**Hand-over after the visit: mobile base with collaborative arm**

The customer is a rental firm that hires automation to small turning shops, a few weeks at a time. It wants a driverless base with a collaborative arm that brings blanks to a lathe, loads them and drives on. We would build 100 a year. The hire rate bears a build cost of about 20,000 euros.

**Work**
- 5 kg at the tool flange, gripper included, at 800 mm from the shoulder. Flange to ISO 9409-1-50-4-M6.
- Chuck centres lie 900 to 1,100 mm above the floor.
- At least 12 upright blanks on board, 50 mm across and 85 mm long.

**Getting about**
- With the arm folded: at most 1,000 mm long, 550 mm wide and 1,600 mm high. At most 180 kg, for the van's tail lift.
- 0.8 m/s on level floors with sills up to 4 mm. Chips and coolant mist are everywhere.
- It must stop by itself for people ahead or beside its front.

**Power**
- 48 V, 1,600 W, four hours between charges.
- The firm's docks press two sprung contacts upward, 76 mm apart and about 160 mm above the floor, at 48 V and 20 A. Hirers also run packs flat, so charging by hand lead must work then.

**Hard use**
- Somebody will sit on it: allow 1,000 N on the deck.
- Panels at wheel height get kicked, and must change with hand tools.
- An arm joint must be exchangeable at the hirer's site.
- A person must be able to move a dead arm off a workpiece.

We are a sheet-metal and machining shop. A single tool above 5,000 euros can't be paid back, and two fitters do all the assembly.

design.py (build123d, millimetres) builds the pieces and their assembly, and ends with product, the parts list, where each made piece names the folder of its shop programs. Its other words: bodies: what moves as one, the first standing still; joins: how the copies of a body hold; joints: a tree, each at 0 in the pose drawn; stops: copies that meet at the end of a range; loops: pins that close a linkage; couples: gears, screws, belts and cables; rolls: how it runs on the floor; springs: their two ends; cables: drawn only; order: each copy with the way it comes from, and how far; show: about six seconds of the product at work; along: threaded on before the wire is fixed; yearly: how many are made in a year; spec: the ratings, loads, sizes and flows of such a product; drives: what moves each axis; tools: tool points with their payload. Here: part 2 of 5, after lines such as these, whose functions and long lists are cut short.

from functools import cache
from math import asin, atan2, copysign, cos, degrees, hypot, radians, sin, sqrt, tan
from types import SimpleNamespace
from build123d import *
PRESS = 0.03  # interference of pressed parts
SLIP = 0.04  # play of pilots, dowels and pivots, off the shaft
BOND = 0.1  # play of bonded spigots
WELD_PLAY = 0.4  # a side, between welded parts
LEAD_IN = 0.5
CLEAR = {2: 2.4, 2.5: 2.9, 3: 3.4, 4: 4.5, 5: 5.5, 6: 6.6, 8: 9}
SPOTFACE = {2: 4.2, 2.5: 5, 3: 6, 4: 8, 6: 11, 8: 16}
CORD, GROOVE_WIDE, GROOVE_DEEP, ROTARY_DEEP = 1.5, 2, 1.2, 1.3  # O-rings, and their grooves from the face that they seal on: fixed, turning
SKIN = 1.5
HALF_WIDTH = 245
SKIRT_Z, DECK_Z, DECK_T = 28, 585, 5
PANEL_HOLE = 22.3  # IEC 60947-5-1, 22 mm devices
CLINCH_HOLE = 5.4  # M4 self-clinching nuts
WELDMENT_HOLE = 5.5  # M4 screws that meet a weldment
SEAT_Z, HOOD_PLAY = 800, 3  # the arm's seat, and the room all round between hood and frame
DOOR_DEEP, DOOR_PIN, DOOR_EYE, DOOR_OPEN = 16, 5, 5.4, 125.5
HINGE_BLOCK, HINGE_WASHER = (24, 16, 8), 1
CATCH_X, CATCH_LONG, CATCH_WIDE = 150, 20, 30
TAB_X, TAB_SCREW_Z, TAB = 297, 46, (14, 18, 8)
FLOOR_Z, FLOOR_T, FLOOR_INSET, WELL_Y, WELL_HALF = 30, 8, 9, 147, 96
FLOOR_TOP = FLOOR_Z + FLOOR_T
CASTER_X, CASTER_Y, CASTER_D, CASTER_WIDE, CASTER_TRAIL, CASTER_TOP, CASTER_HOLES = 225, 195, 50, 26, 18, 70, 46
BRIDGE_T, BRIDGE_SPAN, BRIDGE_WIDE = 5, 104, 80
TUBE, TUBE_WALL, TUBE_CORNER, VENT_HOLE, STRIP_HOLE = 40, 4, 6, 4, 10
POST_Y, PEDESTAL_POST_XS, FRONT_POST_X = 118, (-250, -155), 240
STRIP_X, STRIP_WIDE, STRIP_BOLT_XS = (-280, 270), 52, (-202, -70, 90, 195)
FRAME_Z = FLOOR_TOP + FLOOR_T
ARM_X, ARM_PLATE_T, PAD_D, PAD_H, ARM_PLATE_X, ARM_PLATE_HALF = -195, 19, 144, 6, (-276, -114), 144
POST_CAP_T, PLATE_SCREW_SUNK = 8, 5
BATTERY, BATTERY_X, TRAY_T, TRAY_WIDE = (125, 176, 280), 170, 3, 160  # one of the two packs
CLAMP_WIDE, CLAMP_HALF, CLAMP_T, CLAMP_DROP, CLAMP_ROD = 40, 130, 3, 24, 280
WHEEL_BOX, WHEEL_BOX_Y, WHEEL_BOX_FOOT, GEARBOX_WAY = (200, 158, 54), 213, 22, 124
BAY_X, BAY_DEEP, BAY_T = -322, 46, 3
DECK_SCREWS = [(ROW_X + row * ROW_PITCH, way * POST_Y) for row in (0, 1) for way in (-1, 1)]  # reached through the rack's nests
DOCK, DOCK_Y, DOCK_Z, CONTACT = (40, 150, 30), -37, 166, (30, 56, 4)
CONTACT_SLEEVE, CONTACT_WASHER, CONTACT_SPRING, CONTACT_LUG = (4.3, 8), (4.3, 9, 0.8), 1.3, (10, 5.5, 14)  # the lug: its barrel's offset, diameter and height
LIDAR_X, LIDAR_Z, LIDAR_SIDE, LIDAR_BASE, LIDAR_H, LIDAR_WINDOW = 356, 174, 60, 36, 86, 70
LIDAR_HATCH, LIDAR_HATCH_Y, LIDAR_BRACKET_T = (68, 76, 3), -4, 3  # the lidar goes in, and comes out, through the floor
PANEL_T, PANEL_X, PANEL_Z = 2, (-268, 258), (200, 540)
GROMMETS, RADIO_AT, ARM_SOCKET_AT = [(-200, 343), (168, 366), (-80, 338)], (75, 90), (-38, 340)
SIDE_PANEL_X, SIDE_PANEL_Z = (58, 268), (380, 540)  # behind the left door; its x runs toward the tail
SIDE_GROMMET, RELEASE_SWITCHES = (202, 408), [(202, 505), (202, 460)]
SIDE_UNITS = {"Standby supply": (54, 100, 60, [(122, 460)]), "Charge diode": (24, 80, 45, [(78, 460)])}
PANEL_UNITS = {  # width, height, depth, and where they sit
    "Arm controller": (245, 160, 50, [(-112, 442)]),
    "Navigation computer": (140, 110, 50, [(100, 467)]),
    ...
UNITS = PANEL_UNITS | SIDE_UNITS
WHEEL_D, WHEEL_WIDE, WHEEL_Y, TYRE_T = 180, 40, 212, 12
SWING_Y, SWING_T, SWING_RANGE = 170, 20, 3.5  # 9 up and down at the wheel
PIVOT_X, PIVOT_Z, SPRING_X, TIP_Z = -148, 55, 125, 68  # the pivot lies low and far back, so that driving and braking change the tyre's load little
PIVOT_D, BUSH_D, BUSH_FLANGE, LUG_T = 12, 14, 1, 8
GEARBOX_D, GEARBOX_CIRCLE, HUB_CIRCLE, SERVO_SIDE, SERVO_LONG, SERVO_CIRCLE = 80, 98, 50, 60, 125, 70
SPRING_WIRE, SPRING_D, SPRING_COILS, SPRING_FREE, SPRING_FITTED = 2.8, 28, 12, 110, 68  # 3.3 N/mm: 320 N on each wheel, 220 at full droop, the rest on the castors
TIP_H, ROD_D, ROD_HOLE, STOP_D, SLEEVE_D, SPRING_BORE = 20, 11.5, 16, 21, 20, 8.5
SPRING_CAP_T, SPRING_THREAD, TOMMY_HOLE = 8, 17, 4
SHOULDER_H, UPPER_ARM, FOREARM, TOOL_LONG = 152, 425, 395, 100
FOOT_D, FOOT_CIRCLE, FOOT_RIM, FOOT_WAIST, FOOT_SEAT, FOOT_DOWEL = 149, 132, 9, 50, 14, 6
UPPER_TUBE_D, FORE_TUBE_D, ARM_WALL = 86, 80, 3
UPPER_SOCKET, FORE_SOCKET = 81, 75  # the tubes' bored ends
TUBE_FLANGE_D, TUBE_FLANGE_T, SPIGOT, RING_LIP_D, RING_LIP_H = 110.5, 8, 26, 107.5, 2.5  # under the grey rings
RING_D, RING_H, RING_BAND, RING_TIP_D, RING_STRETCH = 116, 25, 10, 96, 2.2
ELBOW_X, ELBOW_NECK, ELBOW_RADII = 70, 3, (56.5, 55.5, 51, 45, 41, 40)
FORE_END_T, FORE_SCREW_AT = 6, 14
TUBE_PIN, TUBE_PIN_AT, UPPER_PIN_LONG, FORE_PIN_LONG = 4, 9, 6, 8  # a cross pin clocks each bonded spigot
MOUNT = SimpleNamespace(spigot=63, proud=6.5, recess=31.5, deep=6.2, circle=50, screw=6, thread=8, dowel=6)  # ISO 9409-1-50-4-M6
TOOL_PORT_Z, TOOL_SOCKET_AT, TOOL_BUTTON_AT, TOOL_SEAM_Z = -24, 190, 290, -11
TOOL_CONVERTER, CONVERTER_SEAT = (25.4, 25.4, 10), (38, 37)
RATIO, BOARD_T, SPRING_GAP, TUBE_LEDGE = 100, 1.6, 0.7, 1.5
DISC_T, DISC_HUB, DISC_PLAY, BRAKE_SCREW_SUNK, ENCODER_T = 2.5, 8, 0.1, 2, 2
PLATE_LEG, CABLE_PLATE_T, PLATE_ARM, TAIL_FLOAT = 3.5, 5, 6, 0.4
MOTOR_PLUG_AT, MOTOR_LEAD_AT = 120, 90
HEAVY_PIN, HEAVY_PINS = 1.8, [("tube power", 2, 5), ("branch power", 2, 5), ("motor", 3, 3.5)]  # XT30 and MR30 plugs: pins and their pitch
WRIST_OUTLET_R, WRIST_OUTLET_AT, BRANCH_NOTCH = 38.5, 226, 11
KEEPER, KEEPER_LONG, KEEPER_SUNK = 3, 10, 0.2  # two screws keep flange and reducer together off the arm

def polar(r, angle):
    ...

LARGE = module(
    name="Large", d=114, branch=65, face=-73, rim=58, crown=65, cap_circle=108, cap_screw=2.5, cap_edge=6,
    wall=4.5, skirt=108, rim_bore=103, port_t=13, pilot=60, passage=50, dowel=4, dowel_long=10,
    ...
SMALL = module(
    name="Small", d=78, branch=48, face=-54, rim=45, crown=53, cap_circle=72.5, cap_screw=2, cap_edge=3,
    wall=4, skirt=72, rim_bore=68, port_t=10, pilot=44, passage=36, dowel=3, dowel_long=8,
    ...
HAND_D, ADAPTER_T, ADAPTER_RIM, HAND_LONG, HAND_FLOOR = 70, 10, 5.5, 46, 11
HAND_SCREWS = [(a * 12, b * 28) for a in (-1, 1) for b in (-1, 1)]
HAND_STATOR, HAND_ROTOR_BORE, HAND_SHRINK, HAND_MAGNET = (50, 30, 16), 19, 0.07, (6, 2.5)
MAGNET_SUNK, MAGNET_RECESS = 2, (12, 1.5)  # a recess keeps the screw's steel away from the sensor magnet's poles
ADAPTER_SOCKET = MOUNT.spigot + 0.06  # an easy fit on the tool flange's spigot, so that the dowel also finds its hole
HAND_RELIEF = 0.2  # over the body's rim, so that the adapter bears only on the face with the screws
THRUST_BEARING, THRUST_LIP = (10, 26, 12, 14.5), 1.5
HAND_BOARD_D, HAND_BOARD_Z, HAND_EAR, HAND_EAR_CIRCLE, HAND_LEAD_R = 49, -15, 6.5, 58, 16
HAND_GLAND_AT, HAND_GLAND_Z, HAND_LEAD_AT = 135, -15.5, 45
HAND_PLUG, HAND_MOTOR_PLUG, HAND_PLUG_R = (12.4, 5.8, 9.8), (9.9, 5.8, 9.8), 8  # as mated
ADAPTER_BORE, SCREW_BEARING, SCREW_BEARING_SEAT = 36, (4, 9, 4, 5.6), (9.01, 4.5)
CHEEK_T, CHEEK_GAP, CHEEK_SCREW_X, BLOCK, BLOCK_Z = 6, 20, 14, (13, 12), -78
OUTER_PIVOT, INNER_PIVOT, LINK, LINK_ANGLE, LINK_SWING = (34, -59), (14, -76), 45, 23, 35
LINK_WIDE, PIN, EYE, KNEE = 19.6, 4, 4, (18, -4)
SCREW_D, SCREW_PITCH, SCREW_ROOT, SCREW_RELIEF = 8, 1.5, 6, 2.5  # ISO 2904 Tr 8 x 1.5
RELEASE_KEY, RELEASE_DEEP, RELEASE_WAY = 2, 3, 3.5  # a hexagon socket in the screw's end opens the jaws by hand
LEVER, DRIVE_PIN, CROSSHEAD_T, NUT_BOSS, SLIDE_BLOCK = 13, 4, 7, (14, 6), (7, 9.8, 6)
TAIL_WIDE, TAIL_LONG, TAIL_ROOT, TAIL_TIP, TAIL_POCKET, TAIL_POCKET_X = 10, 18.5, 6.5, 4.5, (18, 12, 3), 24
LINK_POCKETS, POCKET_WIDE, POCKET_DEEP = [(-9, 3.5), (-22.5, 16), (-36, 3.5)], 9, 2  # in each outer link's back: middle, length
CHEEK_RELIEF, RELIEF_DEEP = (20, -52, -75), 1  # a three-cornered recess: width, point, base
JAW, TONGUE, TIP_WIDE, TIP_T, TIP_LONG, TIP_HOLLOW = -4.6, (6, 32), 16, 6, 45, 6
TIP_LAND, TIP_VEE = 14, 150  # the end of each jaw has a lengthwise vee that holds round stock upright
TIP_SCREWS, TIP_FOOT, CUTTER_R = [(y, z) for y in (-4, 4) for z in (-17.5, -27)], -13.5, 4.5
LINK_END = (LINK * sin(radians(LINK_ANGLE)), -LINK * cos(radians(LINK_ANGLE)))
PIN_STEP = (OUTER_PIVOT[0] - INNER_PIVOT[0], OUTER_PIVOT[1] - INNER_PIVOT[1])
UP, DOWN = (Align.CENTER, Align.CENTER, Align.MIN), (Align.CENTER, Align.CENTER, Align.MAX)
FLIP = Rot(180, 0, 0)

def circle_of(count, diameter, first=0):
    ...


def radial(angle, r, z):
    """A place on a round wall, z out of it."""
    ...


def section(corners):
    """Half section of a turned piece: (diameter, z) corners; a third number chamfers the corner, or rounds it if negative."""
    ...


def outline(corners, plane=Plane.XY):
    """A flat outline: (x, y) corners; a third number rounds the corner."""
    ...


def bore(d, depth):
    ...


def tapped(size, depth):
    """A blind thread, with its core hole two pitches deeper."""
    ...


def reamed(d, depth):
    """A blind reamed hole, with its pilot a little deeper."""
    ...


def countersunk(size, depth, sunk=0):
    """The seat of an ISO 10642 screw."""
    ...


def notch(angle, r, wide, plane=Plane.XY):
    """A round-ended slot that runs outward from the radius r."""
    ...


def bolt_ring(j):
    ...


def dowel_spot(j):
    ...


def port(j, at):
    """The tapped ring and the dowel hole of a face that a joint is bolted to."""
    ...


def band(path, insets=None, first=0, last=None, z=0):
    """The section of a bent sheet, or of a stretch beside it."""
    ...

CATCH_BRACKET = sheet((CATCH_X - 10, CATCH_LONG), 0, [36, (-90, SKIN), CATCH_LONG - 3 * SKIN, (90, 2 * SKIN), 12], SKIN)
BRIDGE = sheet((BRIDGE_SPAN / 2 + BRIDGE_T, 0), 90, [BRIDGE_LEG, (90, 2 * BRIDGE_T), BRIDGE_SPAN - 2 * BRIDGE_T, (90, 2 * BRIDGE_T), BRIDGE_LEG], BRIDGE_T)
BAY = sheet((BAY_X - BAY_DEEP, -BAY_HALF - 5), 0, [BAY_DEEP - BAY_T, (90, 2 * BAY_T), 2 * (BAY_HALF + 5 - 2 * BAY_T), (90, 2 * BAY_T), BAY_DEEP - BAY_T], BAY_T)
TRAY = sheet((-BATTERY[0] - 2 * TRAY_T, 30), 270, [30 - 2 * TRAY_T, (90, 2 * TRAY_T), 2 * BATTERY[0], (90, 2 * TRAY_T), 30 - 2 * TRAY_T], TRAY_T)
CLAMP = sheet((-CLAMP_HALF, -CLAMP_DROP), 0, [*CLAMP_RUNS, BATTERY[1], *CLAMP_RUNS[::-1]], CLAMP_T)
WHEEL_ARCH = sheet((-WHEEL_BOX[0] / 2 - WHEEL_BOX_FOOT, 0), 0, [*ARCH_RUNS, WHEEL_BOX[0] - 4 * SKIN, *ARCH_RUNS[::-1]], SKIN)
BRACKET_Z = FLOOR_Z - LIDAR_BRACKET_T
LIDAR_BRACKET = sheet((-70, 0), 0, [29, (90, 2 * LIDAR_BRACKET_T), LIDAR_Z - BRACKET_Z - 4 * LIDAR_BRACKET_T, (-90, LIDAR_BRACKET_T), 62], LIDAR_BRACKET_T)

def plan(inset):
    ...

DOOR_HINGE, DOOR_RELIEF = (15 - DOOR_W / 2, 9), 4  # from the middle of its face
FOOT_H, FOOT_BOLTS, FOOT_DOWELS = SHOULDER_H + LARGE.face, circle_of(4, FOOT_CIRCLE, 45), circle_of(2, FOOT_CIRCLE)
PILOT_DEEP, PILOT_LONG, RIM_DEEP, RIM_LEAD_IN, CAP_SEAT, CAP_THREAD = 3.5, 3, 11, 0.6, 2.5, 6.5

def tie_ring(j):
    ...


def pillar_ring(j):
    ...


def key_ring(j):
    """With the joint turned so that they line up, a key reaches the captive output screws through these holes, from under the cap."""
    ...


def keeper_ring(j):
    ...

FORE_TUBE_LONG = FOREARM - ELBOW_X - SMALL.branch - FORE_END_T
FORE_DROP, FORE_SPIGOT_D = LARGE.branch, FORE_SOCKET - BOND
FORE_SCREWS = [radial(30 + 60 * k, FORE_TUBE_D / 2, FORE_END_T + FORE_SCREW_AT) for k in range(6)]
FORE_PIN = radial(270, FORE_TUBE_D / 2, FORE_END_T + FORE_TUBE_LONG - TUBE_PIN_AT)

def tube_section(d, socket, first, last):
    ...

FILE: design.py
def make_grey_ring():
    """Covers the tube flange's screws; its lip sits behind the flange's rim. Drawn as moulded, before it is stretched on."""
    neck, rim, lip = (d - RING_STRETCH for d in (UPPER_TUBE_D, TUBE_FLANGE_D, RING_LIP_D))
    with BuildPart() as ring:
        inside = [(neck, RING_H), (neck, RING_H - 3, -1), (TUBE_FLANGE_D - 16, RING_H - 3), (rim, 13, -2), (rim, RING_LIP_H), (lip, RING_LIP_H), (lip, 0)]
        revolve(section([(RING_D, 0, -1), (RING_D, RING_BAND + 1, -6), (RING_TIP_D, RING_H, -1.5), *inside]), Axis.Z)
    return ring.part


def elbow_bend(radii):
    """A loft through circles that turn from the joint's face (-z) into the forearm (+x)."""
    with BuildPart() as bend:
        for k, radius in enumerate(radii):
            c, s = polar(1, 90 * k / (len(radii) - 1))
            with BuildSketch(Plane((ELBOW_X * (1 - c), 0, -ELBOW_NECK - (FORE_DROP - ELBOW_NECK) * s), x_dir=(c, 0, s), z_dir=(s, 0, -c))):
                Circle(radius)
        loft()
    return bend.part


ELBOW_MOUTH = Plane((ELBOW_X, 0, -FORE_DROP), x_dir=(0, 0, 1), z_dir=(1, 0, 0)).location
ELBOW_BORE, ELBOW_PIN = 64, ELBOW_MOUTH * radial(0, FORE_SOCKET / 2, TUBE_PIN_AT)


def elbow_room():
    with BuildPart() as room:
        add(elbow_bend([*[r - 5 for r in ELBOW_RADII[:-2]], ELBOW_BORE / 2 + 3, ELBOW_BORE / 2]))
        split(bisect_by=Plane.XY.offset(-LARGE.port_t), keep=Keep.BOTTOM)
        fillet(room.faces().sort_by(Axis.Z)[-1].edges(), 2.5)
        with Locations(ELBOW_MOUTH):
            Cylinder(ELBOW_BORE / 2, SPIGOT, align=UP)
        Cylinder(LARGE.passage / 2, LARGE.port_t + 1, align=DOWN)
    return room.part


def make_elbow():
    j = LARGE
    with BuildPart() as elbow:
        add(elbow_bend(ELBOW_RADII))
        Cylinder(ELBOW_RADII[0], ELBOW_NECK, align=DOWN)
        revolve(ELBOW_MOUTH * section([(0, 0), (FORE_SPIGOT_D, 0), (FORE_SPIGOT_D, SPIGOT, 1), (0, SPIGOT)]), Axis((0, 0, -FORE_DROP), (1, 0, 0)))
        add(elbow_room(), mode=Mode.SUBTRACT)
        revolve(section([(0, 0), (j.pilot + 1, 0), (j.pilot, -LEAD_IN), (j.pilot, -PILOT_DEEP), (0, -PILOT_DEEP)]), Axis.Z, mode=Mode.SUBTRACT)
        port(j, Location())
        with Locations(ELBOW_PIN):
            bore(TUBE_PIN - PRESS, FORE_PIN_LONG)
    return elbow.part


def make_fore_tube():
    """Its origin is on the wrist's face, like the forearm end's."""
    with BuildPart() as tube:
        revolve(tube_section(FORE_TUBE_D, FORE_SOCKET, FORE_END_T, FORE_END_T + FORE_TUBE_LONG), Axis.Z)
        with Locations(*FORE_SCREWS):
            countersunk(3, ARM_WALL + 0.5)
        with Locations(FORE_PIN):
            bore(TUBE_PIN + 0.03, ARM_WALL + 0.5)
    return tube.part


def make_forearm_end():
    j, top = SMALL, FORE_END_T + SPIGOT - 4
    with BuildPart() as end:
        pilot = [(j.passage, -PILOT_LONG, 1), (j.pilot - SLIP, -PILOT_LONG, LEAD_IN), (j.pilot - SLIP, 0)]
        revolve(section([*pilot, (FORE_TUBE_D, 0, 1.5), (FORE_TUBE_D, FORE_END_T), (FORE_SPIGOT_D, FORE_END_T), (FORE_SPIGOT_D, top, 1), (52, top, 1), (52, FORE_END_T, -2), (j.passage, FORE_END_T, 1)]), Axis.Z)
        with Locations((0, 0, top)), Locations(*bolt_ring(j)):
            bore(SPOTFACE[j.bolt], top - FORE_END_T)
            bore(CLEAR[j.bolt], top)
        with Locations(Pos(*dowel_spot(j)) * FLIP):
            reamed(j.dowel + 0.03, j.dowel_long / 2 + 0.5)
        with Locations(*FORE_SCREWS):
            bore(3, 15)
    return end.part


TOOL_H, TOOL_ROOM = TOOL_LONG + SMALL.face, 32
MOUNT_SCREWS, MOUNT_DOWEL = circle_of(4, MOUNT.circle, 45), polar(MOUNT.circle / 2, 0)
TOOL_PORTS = [radial(angle, SMALL.neck / 2, TOOL_PORT_Z) for angle in (TOOL_SOCKET_AT, TOOL_BUTTON_AT)]


def make_tool_flange():
    j, shoulder = SMALL, MOUNT.proud - TOOL_H
    seam = [(j.neck, TOOL_SEAM_Z - 0.55), (j.neck - 1, TOOL_SEAM_Z - 0.55), (j.neck - 1, TOOL_SEAM_Z + 0.55), (j.neck, TOOL_SEAM_Z + 0.55)]
    with BuildPart() as flange:
        mount = [(0, MOUNT.deep - TOOL_H), (MOUNT.recess, MOUNT.deep - TOOL_H), (MOUNT.recess, -TOOL_H, 1), (MOUNT.spigot - 0.02, -TOOL_H, 1), (MOUNT.spigot - 0.02, shoulder)]
        room = [(j.pilot, 0, LEAD_IN), (j.pilot, -TOOL_ROOM, -2), (CONVERTER_SEAT[0], -TOOL_ROOM, LEAD_IN), (CONVERTER_SEAT[0], -CONVERTER_SEAT[1]), (0, -CONVERTER_SEAT[1])]
        revolve(section([*mount, (j.neck, shoulder, 3), *seam, (j.neck, 0, LEAD_IN), *room]), Axis.Z)
        port(j, Location())
        with Locations(Pos(0, 0, -TOOL_H) * FLIP):
            with Locations(*MOUNT_SCREWS):
                tapped(MOUNT.screw, MOUNT.thread)
            with Locations(MOUNT_DOWEL):
                reamed(MOUNT.dowel, MOUNT.deep)
        with Locations(*TOOL_PORTS):
            bore(12, j.neck / 2 - 15)
    return flange.part


# ---- Gripper
CHEEK_Y, HAND_PILOT = (CHEEK_GAP + CHEEK_T) / 2, 1.5
CHEEK_SCREWS = [(a * CHEEK_SCREW_X, b * CHEEK_Y) for a in (-1, 1) for b in (-1, 1)]
HAND_GLAND = radial(HAND_GLAND_AT, HAND_D / 2, HAND_GLAND_Z)
HAND_STATOR_Z, THRUST_Z = HAND_FLOOR - HAND_LONG + 1, THRUST_LIP - HAND_LONG
HAND_STATOR_TOP, HAND_BOARD_HOLES = HAND_STATOR_Z + HAND_STATOR[2], circle_of(2, HAND_EAR_CIRCLE)
BLOCK_SCREW_Z = BLOCK_Z - BLOCK[1] + 4


def make_adapter():
    shoulder = HAND_PILOT + HAND_RELIEF - ADAPTER_T
    with BuildPart() as adapter:
        revolve(section([(ADAPTER_BORE, -ADAPTER_T), (HAND_D - 3, -ADAPTER_T, LEAD_IN), (HAND_D - 3, shoulder), (HAND_D, shoulder, 0.3), (HAND_D, ADAPTER_RIM, 1), (ADAPTER_SOCKET, ADAPTER_RIM, LEAD_IN), (ADAPTER_SOCKET, 0), (ADAPTER_BORE, 0)]), Axis.Z)
        with Locations(Pos(0, 0, -ADAPTER_T) * FLIP):
            with Locations(*MOUNT_SCREWS):
                bore(SPOTFACE[6], 6.5)
                bore(CLEAR[6], ADAPTER_T)
            with Locations(*HAND_SCREWS):
                tapped(3, 7)
        with Locations(MOUNT_DOWEL):
            reamed(MOUNT.dowel - PRESS, 6.5)
    return adapter.part


def tail_pockets():
    """Room for the outer links' tails when the jaws are shut."""
    with BuildSketch(Plane.XY.offset(-HAND_LONG)) as pockets:
        with GridLocations(2 * TAIL_POCKET_X, 1, 2, 1):
            RectangleRounded(*TAIL_POCKET[:2], 3.5)
    return pockets.sketch


def make_gripper_body():
    """Holds the stator, and in its floor the screw's thrust bearing, on a lip that takes the grip's pull."""
    top, floor, seat, bearing = HAND_PILOT - ADAPTER_T, HAND_FLOOR - HAND_LONG, HAND_STATOR[0] - HAND_SHRINK, THRUST_BEARING[1] + 0.03
    with BuildPart() as body:
        rim = [(HAND_D, top, 0.3), (HAND_D - 3 + SLIP, top), (HAND_D - 3 + SLIP, -ADAPTER_T)]
        stator_seat = [(seat, -ADAPTER_T, LEAD_IN), (seat, HAND_STATOR_Z), (HAND_STATOR[0] - 1.6, HAND_STATOR_Z), (HAND_STATOR[0] - 1.6, floor)]
        bearing_seat = [(bearing, floor, LEAD_IN), (bearing, THRUST_Z), (THRUST_BEARING[1] - 3, THRUST_Z), (THRUST_BEARING[1] - 3, -HAND_LONG)]
        revolve(section([(HAND_D, -HAND_LONG, 1), *rim, *stator_seat, *bearing_seat]), Axis.Z)
        with BuildSketch(Plane.XY.offset(HAND_BOARD_Z)):
            SlotCenterToCenter(HAND_EAR_CIRCLE, HAND_EAR + 1.5)
        extrude(amount=-HAND_BOARD_Z, mode=Mode.SUBTRACT)
        with Locations((0, 0, HAND_BOARD_Z)), Locations(*HAND_BOARD_HOLES):
            tapped(2.5, 5.5)
        with Locations(Pos(0, 0, -HAND_LONG) * FLIP), Locations(*HAND_SCREWS):
            bore(SPOTFACE[3], 2)
            bore(CLEAR[3], HAND_LONG - ADAPTER_T)
        with Locations((0, 0, floor)), Locations(*CHEEK_SCREWS):
            countersunk(3, HAND_FLOOR)
        extrude(tail_pockets(), TAIL_POCKET[2], mode=Mode.SUBTRACT)
        with Locations(HAND_GLAND):
            bore(8, HAND_D / 2 - 20)
    return body.part


THREAD_Z, SCREW_END, SCREW_TOP = (BLOCK_Z + 0.5, THRUST_Z - 0.5 - SCREW_RELIEF), BLOCK_Z - SCREW_BEARING[2], HAND_STATOR_TOP + 0.5
MAGNET_Z, RECESS_Z = SCREW_TOP - MAGNET_SUNK, SCREW_TOP - MAGNET_RECESS[1]


def make_lead_screw():
    """Also the motor's shaft; the angle sensor's magnet sits in its upper end, the release key's socket in its lower."""
    end, journal, seat, relief = SCREW_BEARING[0] - SLIP, THRUST_BEARING[0] - 0.03, HAND_ROTOR_BORE - SLIP, THREAD_Z[1] + SCREW_RELIEF
    low, high, magnet = THRUST_Z + THRUST_BEARING[2], HAND_STATOR_Z + 2, HAND_MAGNET[0] + 0.05
    with BuildPart() as spindle:
        tip = [(0, SCREW_END), (end, SCREW_END, 0.3), (end, BLOCK_Z), (SCREW_BEARING[3] - 0.4, BLOCK_Z), (SCREW_BEARING[3] - 0.4, THREAD_Z[0]), (SCREW_ROOT, THREAD_Z[0])]
        thread = [(SCREW_D, THREAD_Z[0] + 1), (SCREW_D, THREAD_Z[1]), (SCREW_ROOT, THREAD_Z[1]), (SCREW_ROOT, relief), (SCREW_D, relief), (SCREW_D, THRUST_Z)]
        shaft = [(journal, THRUST_Z, 0.3), (journal, low), (THRUST_BEARING[3] - 1, low), (THRUST_BEARING[3] - 1, high), (seat, high, 0.3), (seat, HAND_STATOR_TOP - 2)]
        collar = [(HAND_ROTOR_BORE + 2, HAND_STATOR_TOP - 2), (HAND_ROTOR_BORE + 2, SCREW_TOP, LEAD_IN)]
        pocket = [(MAGNET_RECESS[0], SCREW_TOP), (MAGNET_RECESS[0], RECESS_Z), (magnet, RECESS_Z), (magnet, MAGNET_Z), (0, MAGNET_Z)]
        revolve(section([*tip, *thread, *shaft, *collar, *pocket]), Axis.Z)
        with Locations(Pos(0, 0, SCREW_END) * FLIP):
            bore(RELEASE_KEY, RELEASE_DEEP + 1.5)
        with BuildSketch(Plane.XY.offset(SCREW_END)):
            RegularPolygon(RELEASE_KEY / 2 + 0.02, 6, major_radius=False)
        extrude(amount=RELEASE_DEEP, mode=Mode.SUBTRACT)
    return spindle.part


def relief_outline():
    wide, point, base = CHEEK_RELIEF
    return outline([(0, point, 2.2), (-wide / 2, base, 2.2), (wide / 2, base, 2.2)], Plane.XZ.offset(-CHEEK_T / 2))


def make_cheek():
    """A side of the palm, in the gripper's x and z."""
    x, z = OUTER_PIVOT
    half = [(0, -HAND_LONG), (x - 6, -HAND_LONG), (x + 8, z + 1, 6), (INNER_PIVOT[0] + 2, INNER_PIVOT[1] - 7, 6), (BLOCK[0] / 2, BLOCK_Z - BLOCK[1], 3)]
    with BuildPart() as cheek:
        extrude(outline([*half[1:], *[(-c[0], *c[1:]) for c in half[:0:-1]]], Plane.XZ), CHEEK_T / 2, both=True)
        extrude(relief_outline(), RELIEF_DEEP, dir=(0, -1, 0), mode=Mode.SUBTRACT)
        with Locations(Plane.XZ):
            with Locations(*[(way * px, pz) for way in (-1, 1) for px, pz in (OUTER_PIVOT, INNER_PIVOT)]):
                Hole((PIN - PRESS) / 2)
            with Locations((0, BLOCK_SCREW_Z)):
                Hole(CLEAR[3] / 2)
        with Locations(*[(way * CHEEK_SCREW_X, 0, -HAND_LONG) for way in (-1, 1)]):
            tapped(3, 6)
    return cheek.part


def link_bar(*points):
    """A round-ended bar through the points, in the gripper's x and z."""
    with BuildSketch(Plane.XZ) as bar:
        for a, b in zip(points, points[1:]):
            SlotCenterPoint(((a[0] + b[0]) / 2, (a[1] + b[1]) / 2), b, 2 * EYE)
    return bar.sketch


TAIL_SLOT_X = SLIDE_BLOCK[0] / 2 + 0.3 - LEVER


def tail_outline():
    """Deepest where the prongs of its fork spring from it."""
    with BuildSketch(Plane.XZ) as tail:
        Circle(TAIL_ROOT)
        prong = [(0, TAIL_ROOT), (TAIL_SLOT_X, TAIL_ROOT, 10), (-TAIL_LONG, TAIL_TIP, 0.5)]
        add(outline([*prong, *[(c[0], -c[1], *c[2:]) for c in prong[::-1]]]))
        SlotCenterPoint((KNEE[0] / 2, KNEE[1] / 2), KNEE, 2 * EYE)
        fillet(tail.vertices().filter_by(lambda v: v.X > 1 and abs(hypot(v.X, v.Y) - TAIL_ROOT) < 0.01 and abs(v.Y) > 1), CUTTER_R)
    return tail.sketch


def link_pockets():
    with BuildSketch(Plane.YZ.offset(KNEE[0] + EYE)) as pockets:
        for z, long in LINK_POCKETS:
            with Locations((0, z)):
                RectangleRounded(POCKET_WIDE, long, 1.6)
    return pockets.sketch


def make_outer_link():
    """About its pivot; the forked tail holds the slide block."""
    with BuildPart() as link:
        extrude(link_bar((0, 0), KNEE, LINK_END), LINK_WIDE / 2, both=True)
        fillet(link.edges().filter_by(Axis.Y).sort_by_distance((KNEE[0] - EYE, 0, KNEE[1] - EYE))[0], CUTTER_R)
        extrude(tail_outline(), TAIL_WIDE / 2, both=True)
        extrude(link_pockets(), -POCKET_DEEP, mode=Mode.SUBTRACT)
        with BuildSketch(Plane.XZ):
            SlotCenterPoint((-TAIL_LONG, 0), (TAIL_SLOT_X, 0), SLIDE_BLOCK[2])
        extrude(amount=TAIL_WIDE / 2, both=True, mode=Mode.SUBTRACT)
        with Locations(Plane.XZ), Locations((0, 0), LINK_END):
            Hole((PIN + 0.03) / 2)
    return link.part


def make_slide_block():
    """Turns on the crosshead's pin, and bears flat in the outer link's fork."""
    long, wide, high = SLIDE_BLOCK
    with BuildPart() as slider:
        with BuildSketch(Plane.XZ):
            RectangleRounded(long, high - SLIP, 0.4)
            Circle((DRIVE_PIN + 0.03) / 2, mode=Mode.SUBTRACT)
        extrude(amount=wide / 2, both=True)
    return slider.part


def make_inner_link():
    with BuildPart() as link:
        extrude(link_bar((0, 0), (LINK, 0)), LINK_WIDE / 2, both=True)
        with Locations(Plane.XZ), Locations((0, 0), (LINK, 0)):
            Hole((PIN + 0.03) / 2)
    return link.part


KNUCKLE_FLOOR, KNUCKLE_UNDER = -5, -9
TIP_PLACES = [Plane((JAW, y, z), z_dir=(-1, 0, 0)).location for y, z in TIP_SCREWS]


def knuckle_outline():
    x, z = PIN_STEP
    tongue = [(JAW, -TONGUE[1]), (JAW + TONGUE[0], -TONGUE[1]), (JAW + TONGUE[0], KNUCKLE_UNDER, CUTTER_R)]
    fork = [(x + 4.5, KNUCKLE_UNDER, 12), (x + 4.5, z + 4.5, 4.4), (x - 4.5, z + 4.5, 4.4), (x - 4.5, 4.5, 5), (JAW, 4.5, 4.4)]
    return outline([*tongue, *fork], Plane.XZ)


def make_knuckle():
    """About the inner link's pin: a fork for both links, and a tongue for the fingertip."""
    x, z = PIN_STEP
    with BuildPart() as knuckle:
        extrude(knuckle_outline(), CHEEK_GAP / 2 + CHEEK_T, both=True)
        with Locations(*[(0, way * (TIP_WIDE + CHEEK_GAP) / 2, KNUCKLE_UNDER) for way in (-1, 1)]):
            Box(2 * x, CHEEK_GAP, TONGUE[1], align=DOWN, mode=Mode.SUBTRACT)
        with Locations((0, 0, KNUCKLE_FLOOR)):
            Box(4 * x, CHEEK_GAP, 2 * z, align=UP, mode=Mode.SUBTRACT)
        with Locations(Plane.XZ), Locations((0, 0), PIN_STEP):
            Hole((PIN - PRESS) / 2)
        with Locations(*TIP_PLACES):
            countersunk(3, TONGUE[0])
    return knuckle.part


TIP_TOP = -TONGUE[1] - 3.6
TIP_END, VEE_DEEP, VEE_LONG = TIP_TOP - TIP_LONG, TIP_WIDE / 2 / tan(radians(TIP_VEE / 2)), TIP_LAND + 4


def vee_outline():
    return outline([(JAW - VEE_DEEP, -TIP_WIDE), (JAW + VEE_DEEP, 0, CUTTER_R), (JAW - VEE_DEEP, TIP_WIDE)], Plane.XY.offset(TIP_END))


def make_fingertip():
    """About the knuckle's origin: a foot behind the tongue, and a hollow jaw for round stock."""
    foot, top, end = JAW + TONGUE[0], TIP_TOP, TIP_END
    middle = top - TIP_LONG / 2
    with BuildPart() as tip:
        with BuildSketch(Plane.XZ):
            with BuildLine():
                FilletPolyline((foot, TIP_FOOT), (foot, top), (JAW, top), radius=3.5)
                Line((JAW, top), (JAW, top - 2))
                SagittaArc((JAW, top - 2), (JAW, end + TIP_LAND), TIP_HOLLOW)
                Polyline((JAW, end + TIP_LAND), (JAW, end), (JAW + TIP_T - 1, end))
                ThreePointArc((JAW + TIP_T - 1, end), (foot + TIP_T - 0.7, middle - 11), (foot + TIP_T, middle - 6))
                Polyline((foot + TIP_T, middle - 6), (foot + TIP_T, TIP_FOOT), (foot, TIP_FOOT))
            make_face()
        extrude(amount=TIP_WIDE / 2, both=True)
        extrude(vee_outline(), VEE_LONG, dir=(0, 0, 1), mode=Mode.SUBTRACT)
        with Locations(*TIP_PLACES):
            bore(3, TONGUE[0] + TIP_T)
    return tip.part


CROSS_PIN_X, NUT_END = OUTER_PIVOT[0] - LEVER, -CROSSHEAD_T / 2 - NUT_BOSS[1]
HAND_PLUG_AT, HAND_MOTOR_PLUG_AT = (Rot(0, 0, turn) * Pos(0, y, BOARD_T) for turn, y in ((HAND_GLAND_AT - 90, HAND_PLUG_R), (0, -HAND_PLUG_R)))


def make_crosshead():
    """The lead screw's nut, forked at both ends for the outer links' tails."""
    with BuildPart() as head:
        with BuildSketch():
            RectangleRounded(2 * (CROSS_PIN_X + DRIVE_PIN), LINK_WIDE, 1)
            with Locations((-CROSS_PIN_X, 0), (CROSS_PIN_X, 0)):
                RectangleRounded(20, TAIL_WIDE + 0.4, 3.5, mode=Mode.SUBTRACT)
        extrude(amount=CROSSHEAD_T / 2, both=True)
        with Locations((0, 0, -CROSSHEAD_T / 2)):
            Cylinder(NUT_BOSS[0] / 2, NUT_BOSS[1], align=DOWN)
        Hole(SCREW_D / 2)
        with Locations(Plane.XZ), Locations((-CROSS_PIN_X, 0), (CROSS_PIN_X, 0)):
            Hole((DRIVE_PIN - PRESS) / 2)
    return head.part


def make_bearing_block():
    """The screw's end bearing floats in it: the thrust stays in the body's bearing. The release key passes its floor."""
    with BuildPart() as block:
        Box(BLOCK[0], CHEEK_GAP, BLOCK[1], align=DOWN)
        bore(*SCREW_BEARING_SEAT)
        Hole(RELEASE_WAY / 2)
        with Locations(Plane.XZ), Locations((0, BLOCK_SCREW_Z - BLOCK_Z)):
            Hole(1.5)
    return block.part


def make_gripper_board():
    """Two ears rest in the body's wall; the notches pass the tool cable and the motor's leads."""
    with BuildPart() as board:
        with BuildSketch() as flat:
            Circle(HAND_BOARD_D / 2)
            SlotCenterToCenter(HAND_EAR_CIRCLE, HAND_EAR)
            fillet(flat.vertices().filter_by(lambda v: abs(hypot(v.X, v.Y) - HAND_BOARD_D / 2) < 0.01 and abs(v.Y) > 1), 1)
            for angle in (HAND_GLAND_AT, HAND_LEAD_AT):
                add(notch(angle, HAND_LEAD_R - 2, 6), mode=Mode.SUBTRACT)
        extrude(amount=BOARD_T)
        with Locations(*HAND_BOARD_HOLES):
            Hole(1.35)
    return board.part


# ---- Joint modules
def brake_ring(j):
    return circle_of(3, j.brake_circle, 30)


def motor_reader_at(j):
    return Rot(0, 0, 205) * Pos(0, (sum(j.rings) + 1) / 4, j.board_z)


def output_reader_at(j):
    return Rot(0, 0, 230) * Pos(0, j.rings[1] / 2 - 1.5, j.board_z)


def plug_at(j, name):
    """On the board, with its row of pins along x and y outward."""
    _, r, angle = j.plugs[name]
    return Rot(0, 0, angle - 90) * Pos(0, r, j.board_top)


def seal_z(j):
    return j.flange_top - 0.8 - GROOVE_WIDE / 2


def output_flange(j):
    """Its collar holds the wire tube on a ledge, and the lip seal that keeps the reducer's grease out of the hollow shaft."""
    rim, groove, boss, collar, seal_floor = j.skirt - 0.4, j.skirt - 2 * ROTARY_DEEP, j.cup_d - 2 - SLIP, j.seal[1] + 6, j.collar_top - j.seal[2]
    low, high = seal_z(j) - GROOVE_WIDE / 2, seal_z(j) + GROOVE_WIDE / 2
    with BuildPart() as flange:
        pilot = [(j.tube[1], j.face, 1), (j.pilot - 8, j.face), (j.pilot - 8, j.face - PILOT_LONG), (j.pilot - SLIP, j.face - PILOT_LONG, LEAD_IN), (j.pilot - SLIP, j.face)]
        edge = [(rim, j.face, 0.3), (rim, low), (groove, low), (groove, high), (rim, high), (rim, j.flange_top, 0.3)]
        hub = [(boss, j.flange_top), (boss, j.flange_top + 2, LEAD_IN), (collar, j.flange_top + 2), (collar, j.collar_top, LEAD_IN)]
        seal_seat = [(j.seal[1], j.collar_top, LEAD_IN), (j.seal[1], seal_floor), (j.seal[0] + 1.5, seal_floor), (j.seal[0] + 1.5, j.nose_end - 1)]
        tube_seat = [(j.tail[0] - PRESS, j.nose_end - 1, LEAD_IN), (j.tail[0] - PRESS, j.face + TUBE_LEDGE), (j.tube[1], j.face + TUBE_LEDGE)]
        revolve(section([*pilot, *edge, *hub, *seal_seat, *tube_seat]), Axis.Z)
        with Locations((0, 0, j.flange_top)):
            with Locations(*bolt_ring(j)):
                bore(CLEAR[j.bolt], j.flange_t)
            with Locations(dowel_spot(j)):
                bore(j.dowel + 0.03, j.flange_t)
        with Locations(Pos(0, 0, j.face) * FLIP), Locations(*keeper_ring(j)):
            countersunk(KEEPER, j.flange_t, KEEPER_SUNK)
    return flange.part


def make_large_output_flange():
    return output_flange(LARGE)


def make_small_output_flange():
    return output_flange(SMALL)


def wire_tube(j):
    """Turns with the output: carries the cables through the motor, and the absolute encoder's ring beside its tail bearing."""
    (outside, inside), seat, foot, top = j.tube, j.tail[0] + 0.01, j.face + TUBE_LEDGE, j.plate_top
    low, high = j.nose_end, j.ring_top - ENCODER_T
    with BuildPart() as tube:
        revolve(section([(inside, foot), (seat, foot, 0.3), (seat, low), (outside, low), (outside, high), (seat, high), (seat, top, 0.3), (inside, top)]), Axis.Z)
    return tube.part


def make_large_wire_tube():
    return wire_tube(LARGE)


def make_small_wire_tube():
    return wire_tube(SMALL)


def rotor_shaft(j):
    """The lip seal runs on its nose; the flat on its other end drives the brake's hub."""
    hub, journal, seat, wave = j.hub_d + PRESS, j.bearing[0] + 0.01, j.rotor_bore - SLIP, j.spline_top - 1
    with BuildPart() as shaft:
        nose = [(j.shaft_bore, j.nose_end), (j.seal[0], j.nose_end, LEAD_IN), (j.seal[0], j.wave_z)]
        front = [(hub, j.wave_z, 0.3), (hub, wave), (journal, wave, 0.2), (journal, j.floor), (seat, j.floor, 0.3), (seat, j.stator_top - 2)]
        collar = [(j.rotor_bore + 2, j.stator_top - 2), (j.rotor_bore + 2, j.stator_top), (seat, j.stator_top), (seat, j.wall_z)]
        rear = [(journal, j.wall_z), (journal, j.back), (hub, j.back), (hub, j.shaft_end, LEAD_IN), (j.shaft_bore, j.shaft_end)]
        revolve(section([*nose, *front, *collar, *rear]), Axis.Z)
        with Locations((j.flat, 0, j.back)):
            Box(j.hub_d, j.hub_d, j.pillar, align=(Align.MIN, Align.CENTER, Align.MIN), mode=Mode.SUBTRACT)
    return shaft.part


def make_large_rotor_shaft():
    return rotor_shaft(LARGE)


def make_small_rotor_shaft():
    return rotor_shaft(SMALL)


def carrier(j):
    """Holds the stator and the rear bearing; brake and pillars stand on its back, and the notch passes the stator's plug.

    Its pilot is turned under by what the stator swells it. Two long rods in the tie screws' holes guide it down over the magnets.
    """
    seat, pilot, outside = j.stator[0] - j.shrink, j.carrier_d - SLIP - j.swell, j.carrier_d + 0.6
    with BuildPart() as cup:
        bearing_seat = [(j.shoulder_d, j.back), (j.shoulder_d, j.back - 1.5), (j.bearing[1], j.back - 1.5), (j.bearing[1], j.wall_z, LEAD_IN)]
        stator_seat = [(j.stator[0] - 4, j.wall_z), (j.stator[0] - 4, j.stator_top), (seat, j.stator_top), (seat, j.floor, LEAD_IN)]
        revolve(section([(pilot, j.floor, LEAD_IN), (pilot, j.seat_top + 1), (outside, j.seat_top + 2), (outside, j.back, LEAD_IN), *bearing_seat, *stator_seat]), Axis.Z)
        with Locations((0, 0, j.back)):
            with Locations(*tie_ring(j)):
                bore(CLEAR[j.tie], j.back - j.floor)
            with Locations(*pillar_ring(j)):
                tapped(j.tie, 7)
            with Locations(*brake_ring(j)):
                bore(j.brake_screw, j.back - j.wall_z)
        extrude(notch(MOTOR_LEAD_AT, j.stator[0] / 2 - 9, j.lead_way, Plane.XY.offset(j.stator_top)), j.back - j.stator_top, mode=Mode.SUBTRACT)
    return cup.part


def make_large_carrier():
    return carrier(LARGE)


def make_small_carrier():
    return carrier(SMALL)


def drive_board(j):
    """It lifts out over the tail bearing; the leads lie in its two open notches, and the output screws' key passes its rim."""
    with BuildPart() as board:
        with BuildSketch():
            Circle(j.board_d / 2)
            for angle, wide in ((0, BRANCH_NOTCH), (MOTOR_LEAD_AT, 4 * j.lane + 1)):
                with PolarLocations(j.lead_r + 3, 1, angle):
                    RectangleRounded(10, wide, 1, mode=Mode.SUBTRACT)
            with Locations(*key_ring(j)):
                Circle(j.key_way / 2 + 0.4, mode=Mode.SUBTRACT)
        extrude(amount=BOARD_T)
        Hole(j.tail[1] / 2 + 0.5)
        with Locations(*pillar_ring(j)):
            Hole(j.tie / 2 + 0.1)
        for name, pins, pitch in HEAVY_PINS * (j is LARGE):
            with Locations(plug_at(j, name)), GridLocations(pitch, 1, pins, 1):
                Hole(HEAVY_PIN / 2)
    return board.part


def make_large_drive_board():
    return drive_board(LARGE)


def make_small_drive_board():
    return drive_board(SMALL)

def cable_plate(j):
    """A three-armed bridge over the board: the wire tube's tail bearing floats in it, and the leads are tied to an arm."""
    hub = j.tail[1] / 2 + 3
    with BuildPart() as plate:
        with BuildSketch(Plane.XY.offset(j.board_top)) as star:
            Circle(hub)
            for x, y in pillar_ring(j):
                SlotCenterPoint((x / 2, y / 2), (x, y), PLATE_ARM)
            fillet(star.vertices().filter_by(lambda v: abs(hypot(v.X, v.Y) - hub) < 0.01 and v.X < hub - 0.01), CUTTER_R)
        extrude(amount=j.plate_top - j.board_top)
        with Locations(Pos(0, 0, j.board_top) * FLIP):
            bore(j.tie_circle - PLATE_ARM - 1, PLATE_LEG)
        seat = [(j.tail[1] + 0.6, j.plate_z), (j.tail[1], j.plate_z + 0.3), (j.tail[1], j.plate_z + j.tail[2])]
        revolve(section([(0, j.plate_z), *seat, (j.tail[1] - 2, j.plate_z + j.tail[2]), (j.tail[1] - 2, j.plate_top), (0, j.plate_top)]), Axis.Z, mode=Mode.SUBTRACT)
        with Locations((0, 0, j.plate_top)), Locations(*pillar_ring(j)):
            bore(CLEAR[j.tie], j.plate_top - j.board_top)
    return plate.part


def make_large_cable_plate():
    return cable_plate(LARGE)


def make_small_cable_plate():
    return cable_plate(SMALL)


# ---- Chassis and frame
FRAME_BOLTS = [(x, way * POST_Y) for way in (-1, 1) for x in STRIP_BOLT_XS]
CASTER_SCREWS = [(a * CASTER_HOLES / 2, b * CASTER_HOLES / 2) for a in (-1, 1) for b in (-1, 1)]
BRACKET_SCREWS, LIDAR_SCREWS = [(-18, -58), (18, -58)], [(-22, 0), (22, 0)]
PANEL_SCREW_ZS, DOCK_SCREW_YS = (PANEL_Z[0] + 12, PANEL_Z[1] - 12), (-38, 38)
PANEL_SCREWS = [(x, z) for x in (PEDESTAL_POST_XS[0], FRONT_POST_X) for z in PANEL_SCREW_ZS]
SIDE_SCREW_ZS, SPRING_SPOTS = (SIDE_PANEL_Z[0] + 12, SIDE_PANEL_Z[1] - 12), [(SPRING_X, -SWING_Y), (SPRING_X, SWING_Y)]
SIDE_SCREWS = [(-x, z) for x in PEDESTAL_POST_XS for z in SIDE_SCREW_ZS]
CONTACT_SCREWS, COVER_SCREWS, COVER_T = [(0, -18), (0, 18)], [(-62, 0), (0, 0), (62, 0)], 2
RAIL_LONG, EAR_T, GROMMET_HOLE = FRONT_POST_X - PEDESTAL_POST_XS[1] - TUBE, 2, 26
RAIL_X, TAB_Y = (FRONT_POST_X + PEDESTAL_POST_XS[1]) / 2, HALF_WIDTH - SKIN - HOOD_PLAY
POST_TOPS, POST_CAP_Z = [(x, way * POST_Y) for way in (-1, 1) for x in PEDESTAL_POST_XS], SEAT_Z - ARM_PLATE_T - POST_CAP_T
ARCH_SCREW_X = WHEEL_BOX[0] / 2 + WHEEL_BOX_FOOT - 10
ARCH_SCREWS = [(a * ARCH_SCREW_X, way * WHEEL_BOX_Y) for way in (-1, 1) for a in (-1, 1)]


def make_floor_plate():
    with BuildPart() as floor:
        with BuildSketch():
            add(plan(FLOOR_INSET))
            with Locations((-TAB_X, 0), (TAB_X, 0)):
                Rectangle(TAB[0], 2 * TAB_Y - 1)
            for x, half in ((0, WELL_HALF), (-CASTER_X, BRIDGE_SPAN / 2 - 4), (CASTER_X, BRIDGE_SPAN / 2 - 4)):
                with Locations((x, -WELL_Y - HALF_WIDTH / 2), (x, WELL_Y + HALF_WIDTH / 2)):
                    RectangleRounded(2 * half, HALF_WIDTH, 12, mode=Mode.SUBTRACT)
            with Locations((LIDAR_X, LIDAR_HATCH_Y)):
                RectangleRounded(*LIDAR_HATCH, mode=Mode.SUBTRACT)
            with Locations(*FRAME_BOLTS):
                Circle(4, mode=Mode.SUBTRACT)
            with Locations(*ARCH_SCREWS):
                Circle(2.5, mode=Mode.SUBTRACT)
            with Locations((LIDAR_X, 0)), Locations(*BRACKET_SCREWS):
                Circle(2.5, mode=Mode.SUBTRACT)
        extrude(amount=FLOOR_T, dir=(0, 0, 1))
        with Locations(*SPRING_SPOTS), Locations(FLIP):
            countersunk(8, FLOOR_T)
    return floor.part


def make_caster_bridge():
    with BuildPart() as bridge:
        extrude(band(BRIDGE), BRIDGE_WIDE / 2, both=True)
        with Locations(Plane.XZ), Locations(*CASTER_SCREWS):
            Hole(2.5)
    return bridge.part


def make_pivot_lug():
    with BuildPart() as lug:
        with BuildSketch():
            Circle(14)
            add(outline([(-16, FLOOR_TOP - PIVOT_Z), (16, FLOOR_TOP - PIVOT_Z), (14, 0), (-14, 0)]))
            Circle(PIVOT_D / 2, mode=Mode.SUBTRACT)
        extrude(amount=LUG_T / 2, both=True)
    return lug.part


def make_wheel_arch():
    """With its wall it shuts the tyre off from the electrics; it unscrews for the drive."""
    with BuildPart() as arch:
        extrude(band(WHEEL_ARCH), WHEEL_BOX[2] / 2, both=True)
        with Locations(Plane.XZ), Locations((-ARCH_SCREW_X, 0), (ARCH_SCREW_X, 0)):
            Hole(CLEAR[5] / 2)
    return arch.part


def make_wheel_wall():
    half, high = WHEEL_BOX[0] / 2, WHEEL_BOX[1]
    with BuildPart() as wall:
        with BuildSketch():
            add(outline([(-half, 0), (half, 0), (half, high, 2 * SKIN), (-half, high, 2 * SKIN)]))
            add(notch(-90, FLOOR_TOP - WHEEL_D / 2 - GEARBOX_WAY / 2 - 8, GEARBOX_WAY), mode=Mode.SUBTRACT)
        extrude(amount=SKIN / 2, both=True)
    return wall.part


def make_hood_tab():
    """Tabs and rails are drilled through the hood's holes once it lies on the frame, and a spacer fills each gap."""
    with BuildPart() as tab:
        with BuildSketch():
            add(outline([(-TAB[0] / 2, FLOOR_TOP - TAB_SCREW_Z), (TAB[0] / 2, FLOOR_TOP - TAB_SCREW_Z), (TAB[0] / 2, TAB[1] / 2, 3), (-TAB[0] / 2, TAB[1] / 2, 3)]))
            Circle(2, mode=Mode.SUBTRACT)
        extrude(amount=TAB[2], dir=(0, 0, -1))
    return tab.part


def make_battery_tray():
    with BuildPart() as tray:
        extrude(band(TRAY), TRAY_WIDE / 2, both=True)
    return tray.part


def make_battery_clamp():
    """A hat over the joint of the two packs: it holds them down, and its legs hold them sideways."""
    with BuildPart() as strap:
        extrude(band(CLAMP), CLAMP_WIDE / 2, both=True)
        with Locations(Plane.XZ), Locations((-POST_Y, 0), (POST_Y, 0)):
            Hole(CLEAR[6] / 2)
    return strap.part


def make_charge_bay():
    with BuildPart() as bay:
        extrude(band(BAY, z=FLOOR_TOP), DOCK_Z + DOCK[2] - FLOOR_TOP, dir=(0, 0, 1))
        with Locations(Plane.YZ.offset(BAY_X + BAY_T)), Locations(*[(DOCK_Y + y, DOCK_Z + DOCK[2] / 2) for y in DOCK_SCREW_YS]):
            bore(CLEAR[5], BAY_T)
        with Locations(Plane.YZ.offset(BAY_X + BAY_T)), Locations(RADIO_AT), Locations(*unit_ears("Radio")):
            bore(CLINCH_HOLE, BAY_T)
    return bay.part


def make_dock_block():
    """Carries the two docking contacts on its underside. It only insulates: brass sleeves take the current and the screws' clamping force."""
    with BuildPart() as block:
        Box(*DOCK, align=UP)
        with Locations(*[(0, y) for y in DOCK_SCREW_YS]), Locations(*CONTACT_SCREWS):
            Hole((CONTACT_SLEEVE[1] + BOND) / 2)
        with Locations(Plane.YZ.offset(DOCK[0] / 2)), Locations(*[(y, DOCK[2] / 2) for y in DOCK_SCREW_YS]):
            tapped(5, 14.5)
        with Locations(Plane((-DOCK[0] / 2, 0, DOCK[2] / 2), x_dir=(0, -1, 0), z_dir=(-1, 0, 0))), Locations(*COVER_SCREWS):
            tapped(4, 11.5)
    return block.part


def make_dock_contact():
    with BuildPart() as contact:
        with BuildSketch():
            RectangleRounded(*CONTACT[:2], 3)
        extrude(amount=-CONTACT[2])
        with Locations(*CONTACT_SCREWS):
            countersunk(4, CONTACT[2])
    return contact.part


def make_dock_cover():
    with BuildPart() as cover:
        with BuildSketch():
            RectangleRounded(*DOCK[1:], 2)
            with Locations(*COVER_SCREWS):
                Circle(CLEAR[4] / 2, mode=Mode.SUBTRACT)
        extrude(amount=COVER_T)
    return cover.part


def make_lidar_bracket():
    with BuildPart() as bracket:
        extrude(band(LIDAR_BRACKET), LIDAR_SIDE / 2, both=True)
        for spots, high, size in ((BRACKET_SCREWS, LIDAR_BRACKET.t, 5), (LIDAR_SCREWS, LIDAR_Z - BRACKET_Z, 3)):
            with Locations(Plane((0, high, 0), x_dir=(0, 0, 1), z_dir=(0, 1, 0))), Locations(*spots):
                bore(CLEAR[size], LIDAR_BRACKET.t)
    return bracket.part


def square_tube(long, holes, d):
    """Along z from 0; the holes, which also vent it, pass through its -y wall."""
    with BuildPart() as tube:
        with BuildSketch():
            RectangleRounded(TUBE, TUBE, TUBE_CORNER)
            RectangleRounded(TUBE - 2 * TUBE_WALL, TUBE - 2 * TUBE_WALL, TUBE_CORNER - TUBE_WALL, mode=Mode.SUBTRACT)
        extrude(amount=long)
        with Locations(Plane.XZ.offset(TUBE / 2)), Locations(*[(0, z) for z in holes]):
            bore(d, TUBE_WALL)
    return tube.part


PEDESTAL_POST = (POST_CAP_Z - FRAME_Z, [z - FRAME_Z for z in sorted({*PANEL_SCREW_ZS, *SIDE_SCREW_ZS})], 4)
FRONT_POST = (DECK_Z - DECK_T - FRAME_Z, [z - FRAME_Z for z in PANEL_SCREW_ZS], 4)
RAIL = (RAIL_LONG, sorted({x - RAIL_X + RAIL_LONG / 2 for x, y in DECK_SCREWS}), 4)
CROSS_RAIL = (2 * POST_Y - TUBE, [POST_Y - TUBE / 2], VENT_HOLE)


def make_pedestal_post():
    return square_tube(*PEDESTAL_POST)


def make_front_post():
    return square_tube(*FRONT_POST)


def make_rail():
    return square_tube(*RAIL)


def make_cross_rail():
    return square_tube(*CROSS_RAIL)


def make_frame_foot():
    with BuildPart() as strip:
        with BuildSketch():
            with Locations((sum(STRIP_X) / 2, 0)):
                RectangleRounded(STRIP_X[1] - STRIP_X[0], STRIP_WIDE, 4)
            with Locations(*[(x, 0) for x in STRIP_BOLT_XS]):
                Circle(STRIP_HOLE / 2, mode=Mode.SUBTRACT)
            with Locations((BATTERY_X, 0)):
                Circle(3, mode=Mode.SUBTRACT)
        extrude(amount=FLOOR_T)
    return strip.part


def make_post_cap():
    with BuildPart() as cap:
        with BuildSketch():
            RectangleRounded(TUBE, TUBE, TUBE_CORNER)
            Circle(4, mode=Mode.SUBTRACT)
        extrude(amount=POST_CAP_T)
    return cap.part


def make_arm_plate():
    """About the arm's seat. It is milled by itself, and screwed to the posts' caps through wide holes."""
    back, front = (x - ARM_X for x in ARM_PLATE_X)
    with BuildPart() as plate:
        extrude(outline([(back, -ARM_PLATE_HALF, 6), (front, -ARM_PLATE_HALF, 42), (front, ARM_PLATE_HALF, 42), (back, ARM_PLATE_HALF, 6)], Plane.XY.offset(-PAD_H)), PAD_H - ARM_PLATE_T)
        Cylinder(PAD_D / 2, PAD_H, align=DOWN)
        Hole(LARGE.passage / 2)
        with Locations(*FOOT_BOLTS):
            Hole(4)
        with Locations(*FOOT_DOWELS):
            reamed(FOOT_DOWEL - PRESS, 10)
        with Locations((-ARM_X, 0, -PAD_H)), Locations(*POST_TOPS):
            bore(SPOTFACE[8], PLATE_SCREW_SUNK)
            bore(STRIP_HOLE, ARM_PLATE_T - PAD_H)
    return plate.part


def unit_ears(name):
    return [(0, way * (UNITS[name][1] / 2 + 6)) for way in (-1, 1)]


def unit_holes(units):
    return [(x + dx, z + dz) for name, unit in units.items() for x, z in unit[3] for dx, dz in unit_ears(name)]


UNIT_HOLES, SIDE_UNIT_HOLES = unit_holes(PANEL_UNITS), unit_holes(SIDE_UNITS)


def mounting_plate(xs, zs, screws, units, grommets, devices):
    with BuildPart() as panel:
        with BuildSketch():
            with Locations((sum(xs) / 2, sum(zs) / 2)):
                RectangleRounded(xs[1] - xs[0], zs[1] - zs[0], 5)
            for spots, d in ((screws, WELDMENT_HOLE), (units, CLINCH_HOLE), (grommets, GROMMET_HOLE), (devices, PANEL_HOLE)):
                with Locations(*spots):
                    Circle(d / 2, mode=Mode.SUBTRACT)
        extrude(amount=-PANEL_T)
    return panel.part


def make_panel():
    return mounting_plate(PANEL_X, PANEL_Z, PANEL_SCREWS, UNIT_HOLES, GROMMETS, [ARM_SOCKET_AT])


def make_side_panel():
    return mounting_plate(SIDE_PANEL_X, SIDE_PANEL_Z, SIDE_SCREWS, SIDE_UNIT_HOLES, [SIDE_GROMMET], RELEASE_SWITCHES)


def make_hinge_block():
    with BuildPart() as block:
        with BuildSketch():
            with Locations((0, SKIN - DOOR_HINGE[1])):
                Rectangle(*HINGE_BLOCK[:2], align=(Align.CENTER, Align.MIN))
            Circle((DOOR_PIN - PRESS) / 2, mode=Mode.SUBTRACT)
        extrude(amount=-HINGE_BLOCK[2])
    return block.part


def make_catch_bracket():
    with BuildPart() as bracket:
        extrude(band(CATCH_BRACKET), CATCH_WIDE / 2, both=True)
        with Locations(Plane.XZ), Locations((CATCH_X, 0)):
            Hole(CLEAR[4] / 2)
    return bracket.part


# ---- Wheel suspension
SWING_DROP, TIP_DROP, SPRING_LEVER = PIVOT_Z - WHEEL_D / 2, TIP_Z - WHEEL_D / 2, SPRING_X - PIVOT_X
LOW_STOP, HIGH_STOP = (PIVOT_Z + (TIP_Z + way * TIP_H / 2 - PIVOT_Z) / cos(radians(SWING_RANGE)) + way * (SPRING_LEVER + d / 2) * tan(radians(SWING_RANGE)) for way, d in ((-1, STOP_D), (1, SLEEVE_D)))
SPRING_Z, LUG_Z = TIP_Z + TIP_H / 2, SWING_T / 2 + BUSH_FLANGE + WELD_PLAY + LUG_T / 2
PIN_HALF, CLIP = LUG_Z + LUG_T / 2, (9, 18.5, 1.1)


def make_swing_arm():
    """About the wheel's axis: pivot behind, spring seat ahead."""
    low, high, end = TIP_DROP - TIP_H / 2, TIP_DROP + TIP_H / 2, SPRING_X + 17
    with BuildPart() as arm:
        with BuildSketch():
            Circle(60)
            with Locations((PIVOT_X, SWING_DROP)):
                Circle(15)
            add(outline([(PIVOT_X, SWING_DROP - 15), (0, -42), (100, low), (end, low, 3), (end, high, 3), (100, high, 20), (40, 25), (-40, 25), (PIVOT_X, SWING_DROP + 15)]))
            Circle(GEARBOX_D / 2, mode=Mode.SUBTRACT)
            with Locations(*circle_of(6, GEARBOX_CIRCLE)):
                Circle(3, mode=Mode.SUBTRACT)
            with Locations((PIVOT_X, SWING_DROP)):
                Circle(BUSH_D / 2, mode=Mode.SUBTRACT)
        extrude(amount=SWING_T / 2, both=True)
        with Locations(Plane.XZ), Locations((SPRING_X, 0)):
            Hole(ROD_HOLE / 2)
    return arm.part


def make_pivot_pin():
    d, groove = PIVOT_D - SLIP, -PIN_HALF - 0.1
    with BuildPart() as pin:
        clip = [(d, groove - 1.3), (CLIP[0], groove - 1.3), (CLIP[0], groove), (d, groove)]
        revolve(section([(0, groove - 3.5), (d, groove - 3.5, LEAD_IN), *clip, (d, PIN_HALF), (16, PIN_HALF), (16, PIN_HALF + 2.5, LEAD_IN), (0, PIN_HALF + 2.5)]), Axis.Z)
    return pin.part


def make_spring_post():
    """Its shoulder is the swing arm's lower stop."""
    with BuildPart() as post:
        revolve(section([(SPRING_BORE, FLOOR_TOP), (STOP_D, FLOOR_TOP, LEAD_IN), (STOP_D, LOW_STOP), (ROD_D, LOW_STOP), (ROD_D, HIGH_STOP, 0.3), (SPRING_BORE, HIGH_STOP)]), Axis.Z)
    return post.part


SPRING_SEAT = SPRING_Z + SPRING_FITTED
TOMMY_AT = radial(0, (SPRING_D + 1) / 2, SPRING_SEAT + SPRING_CAP_T / 2)
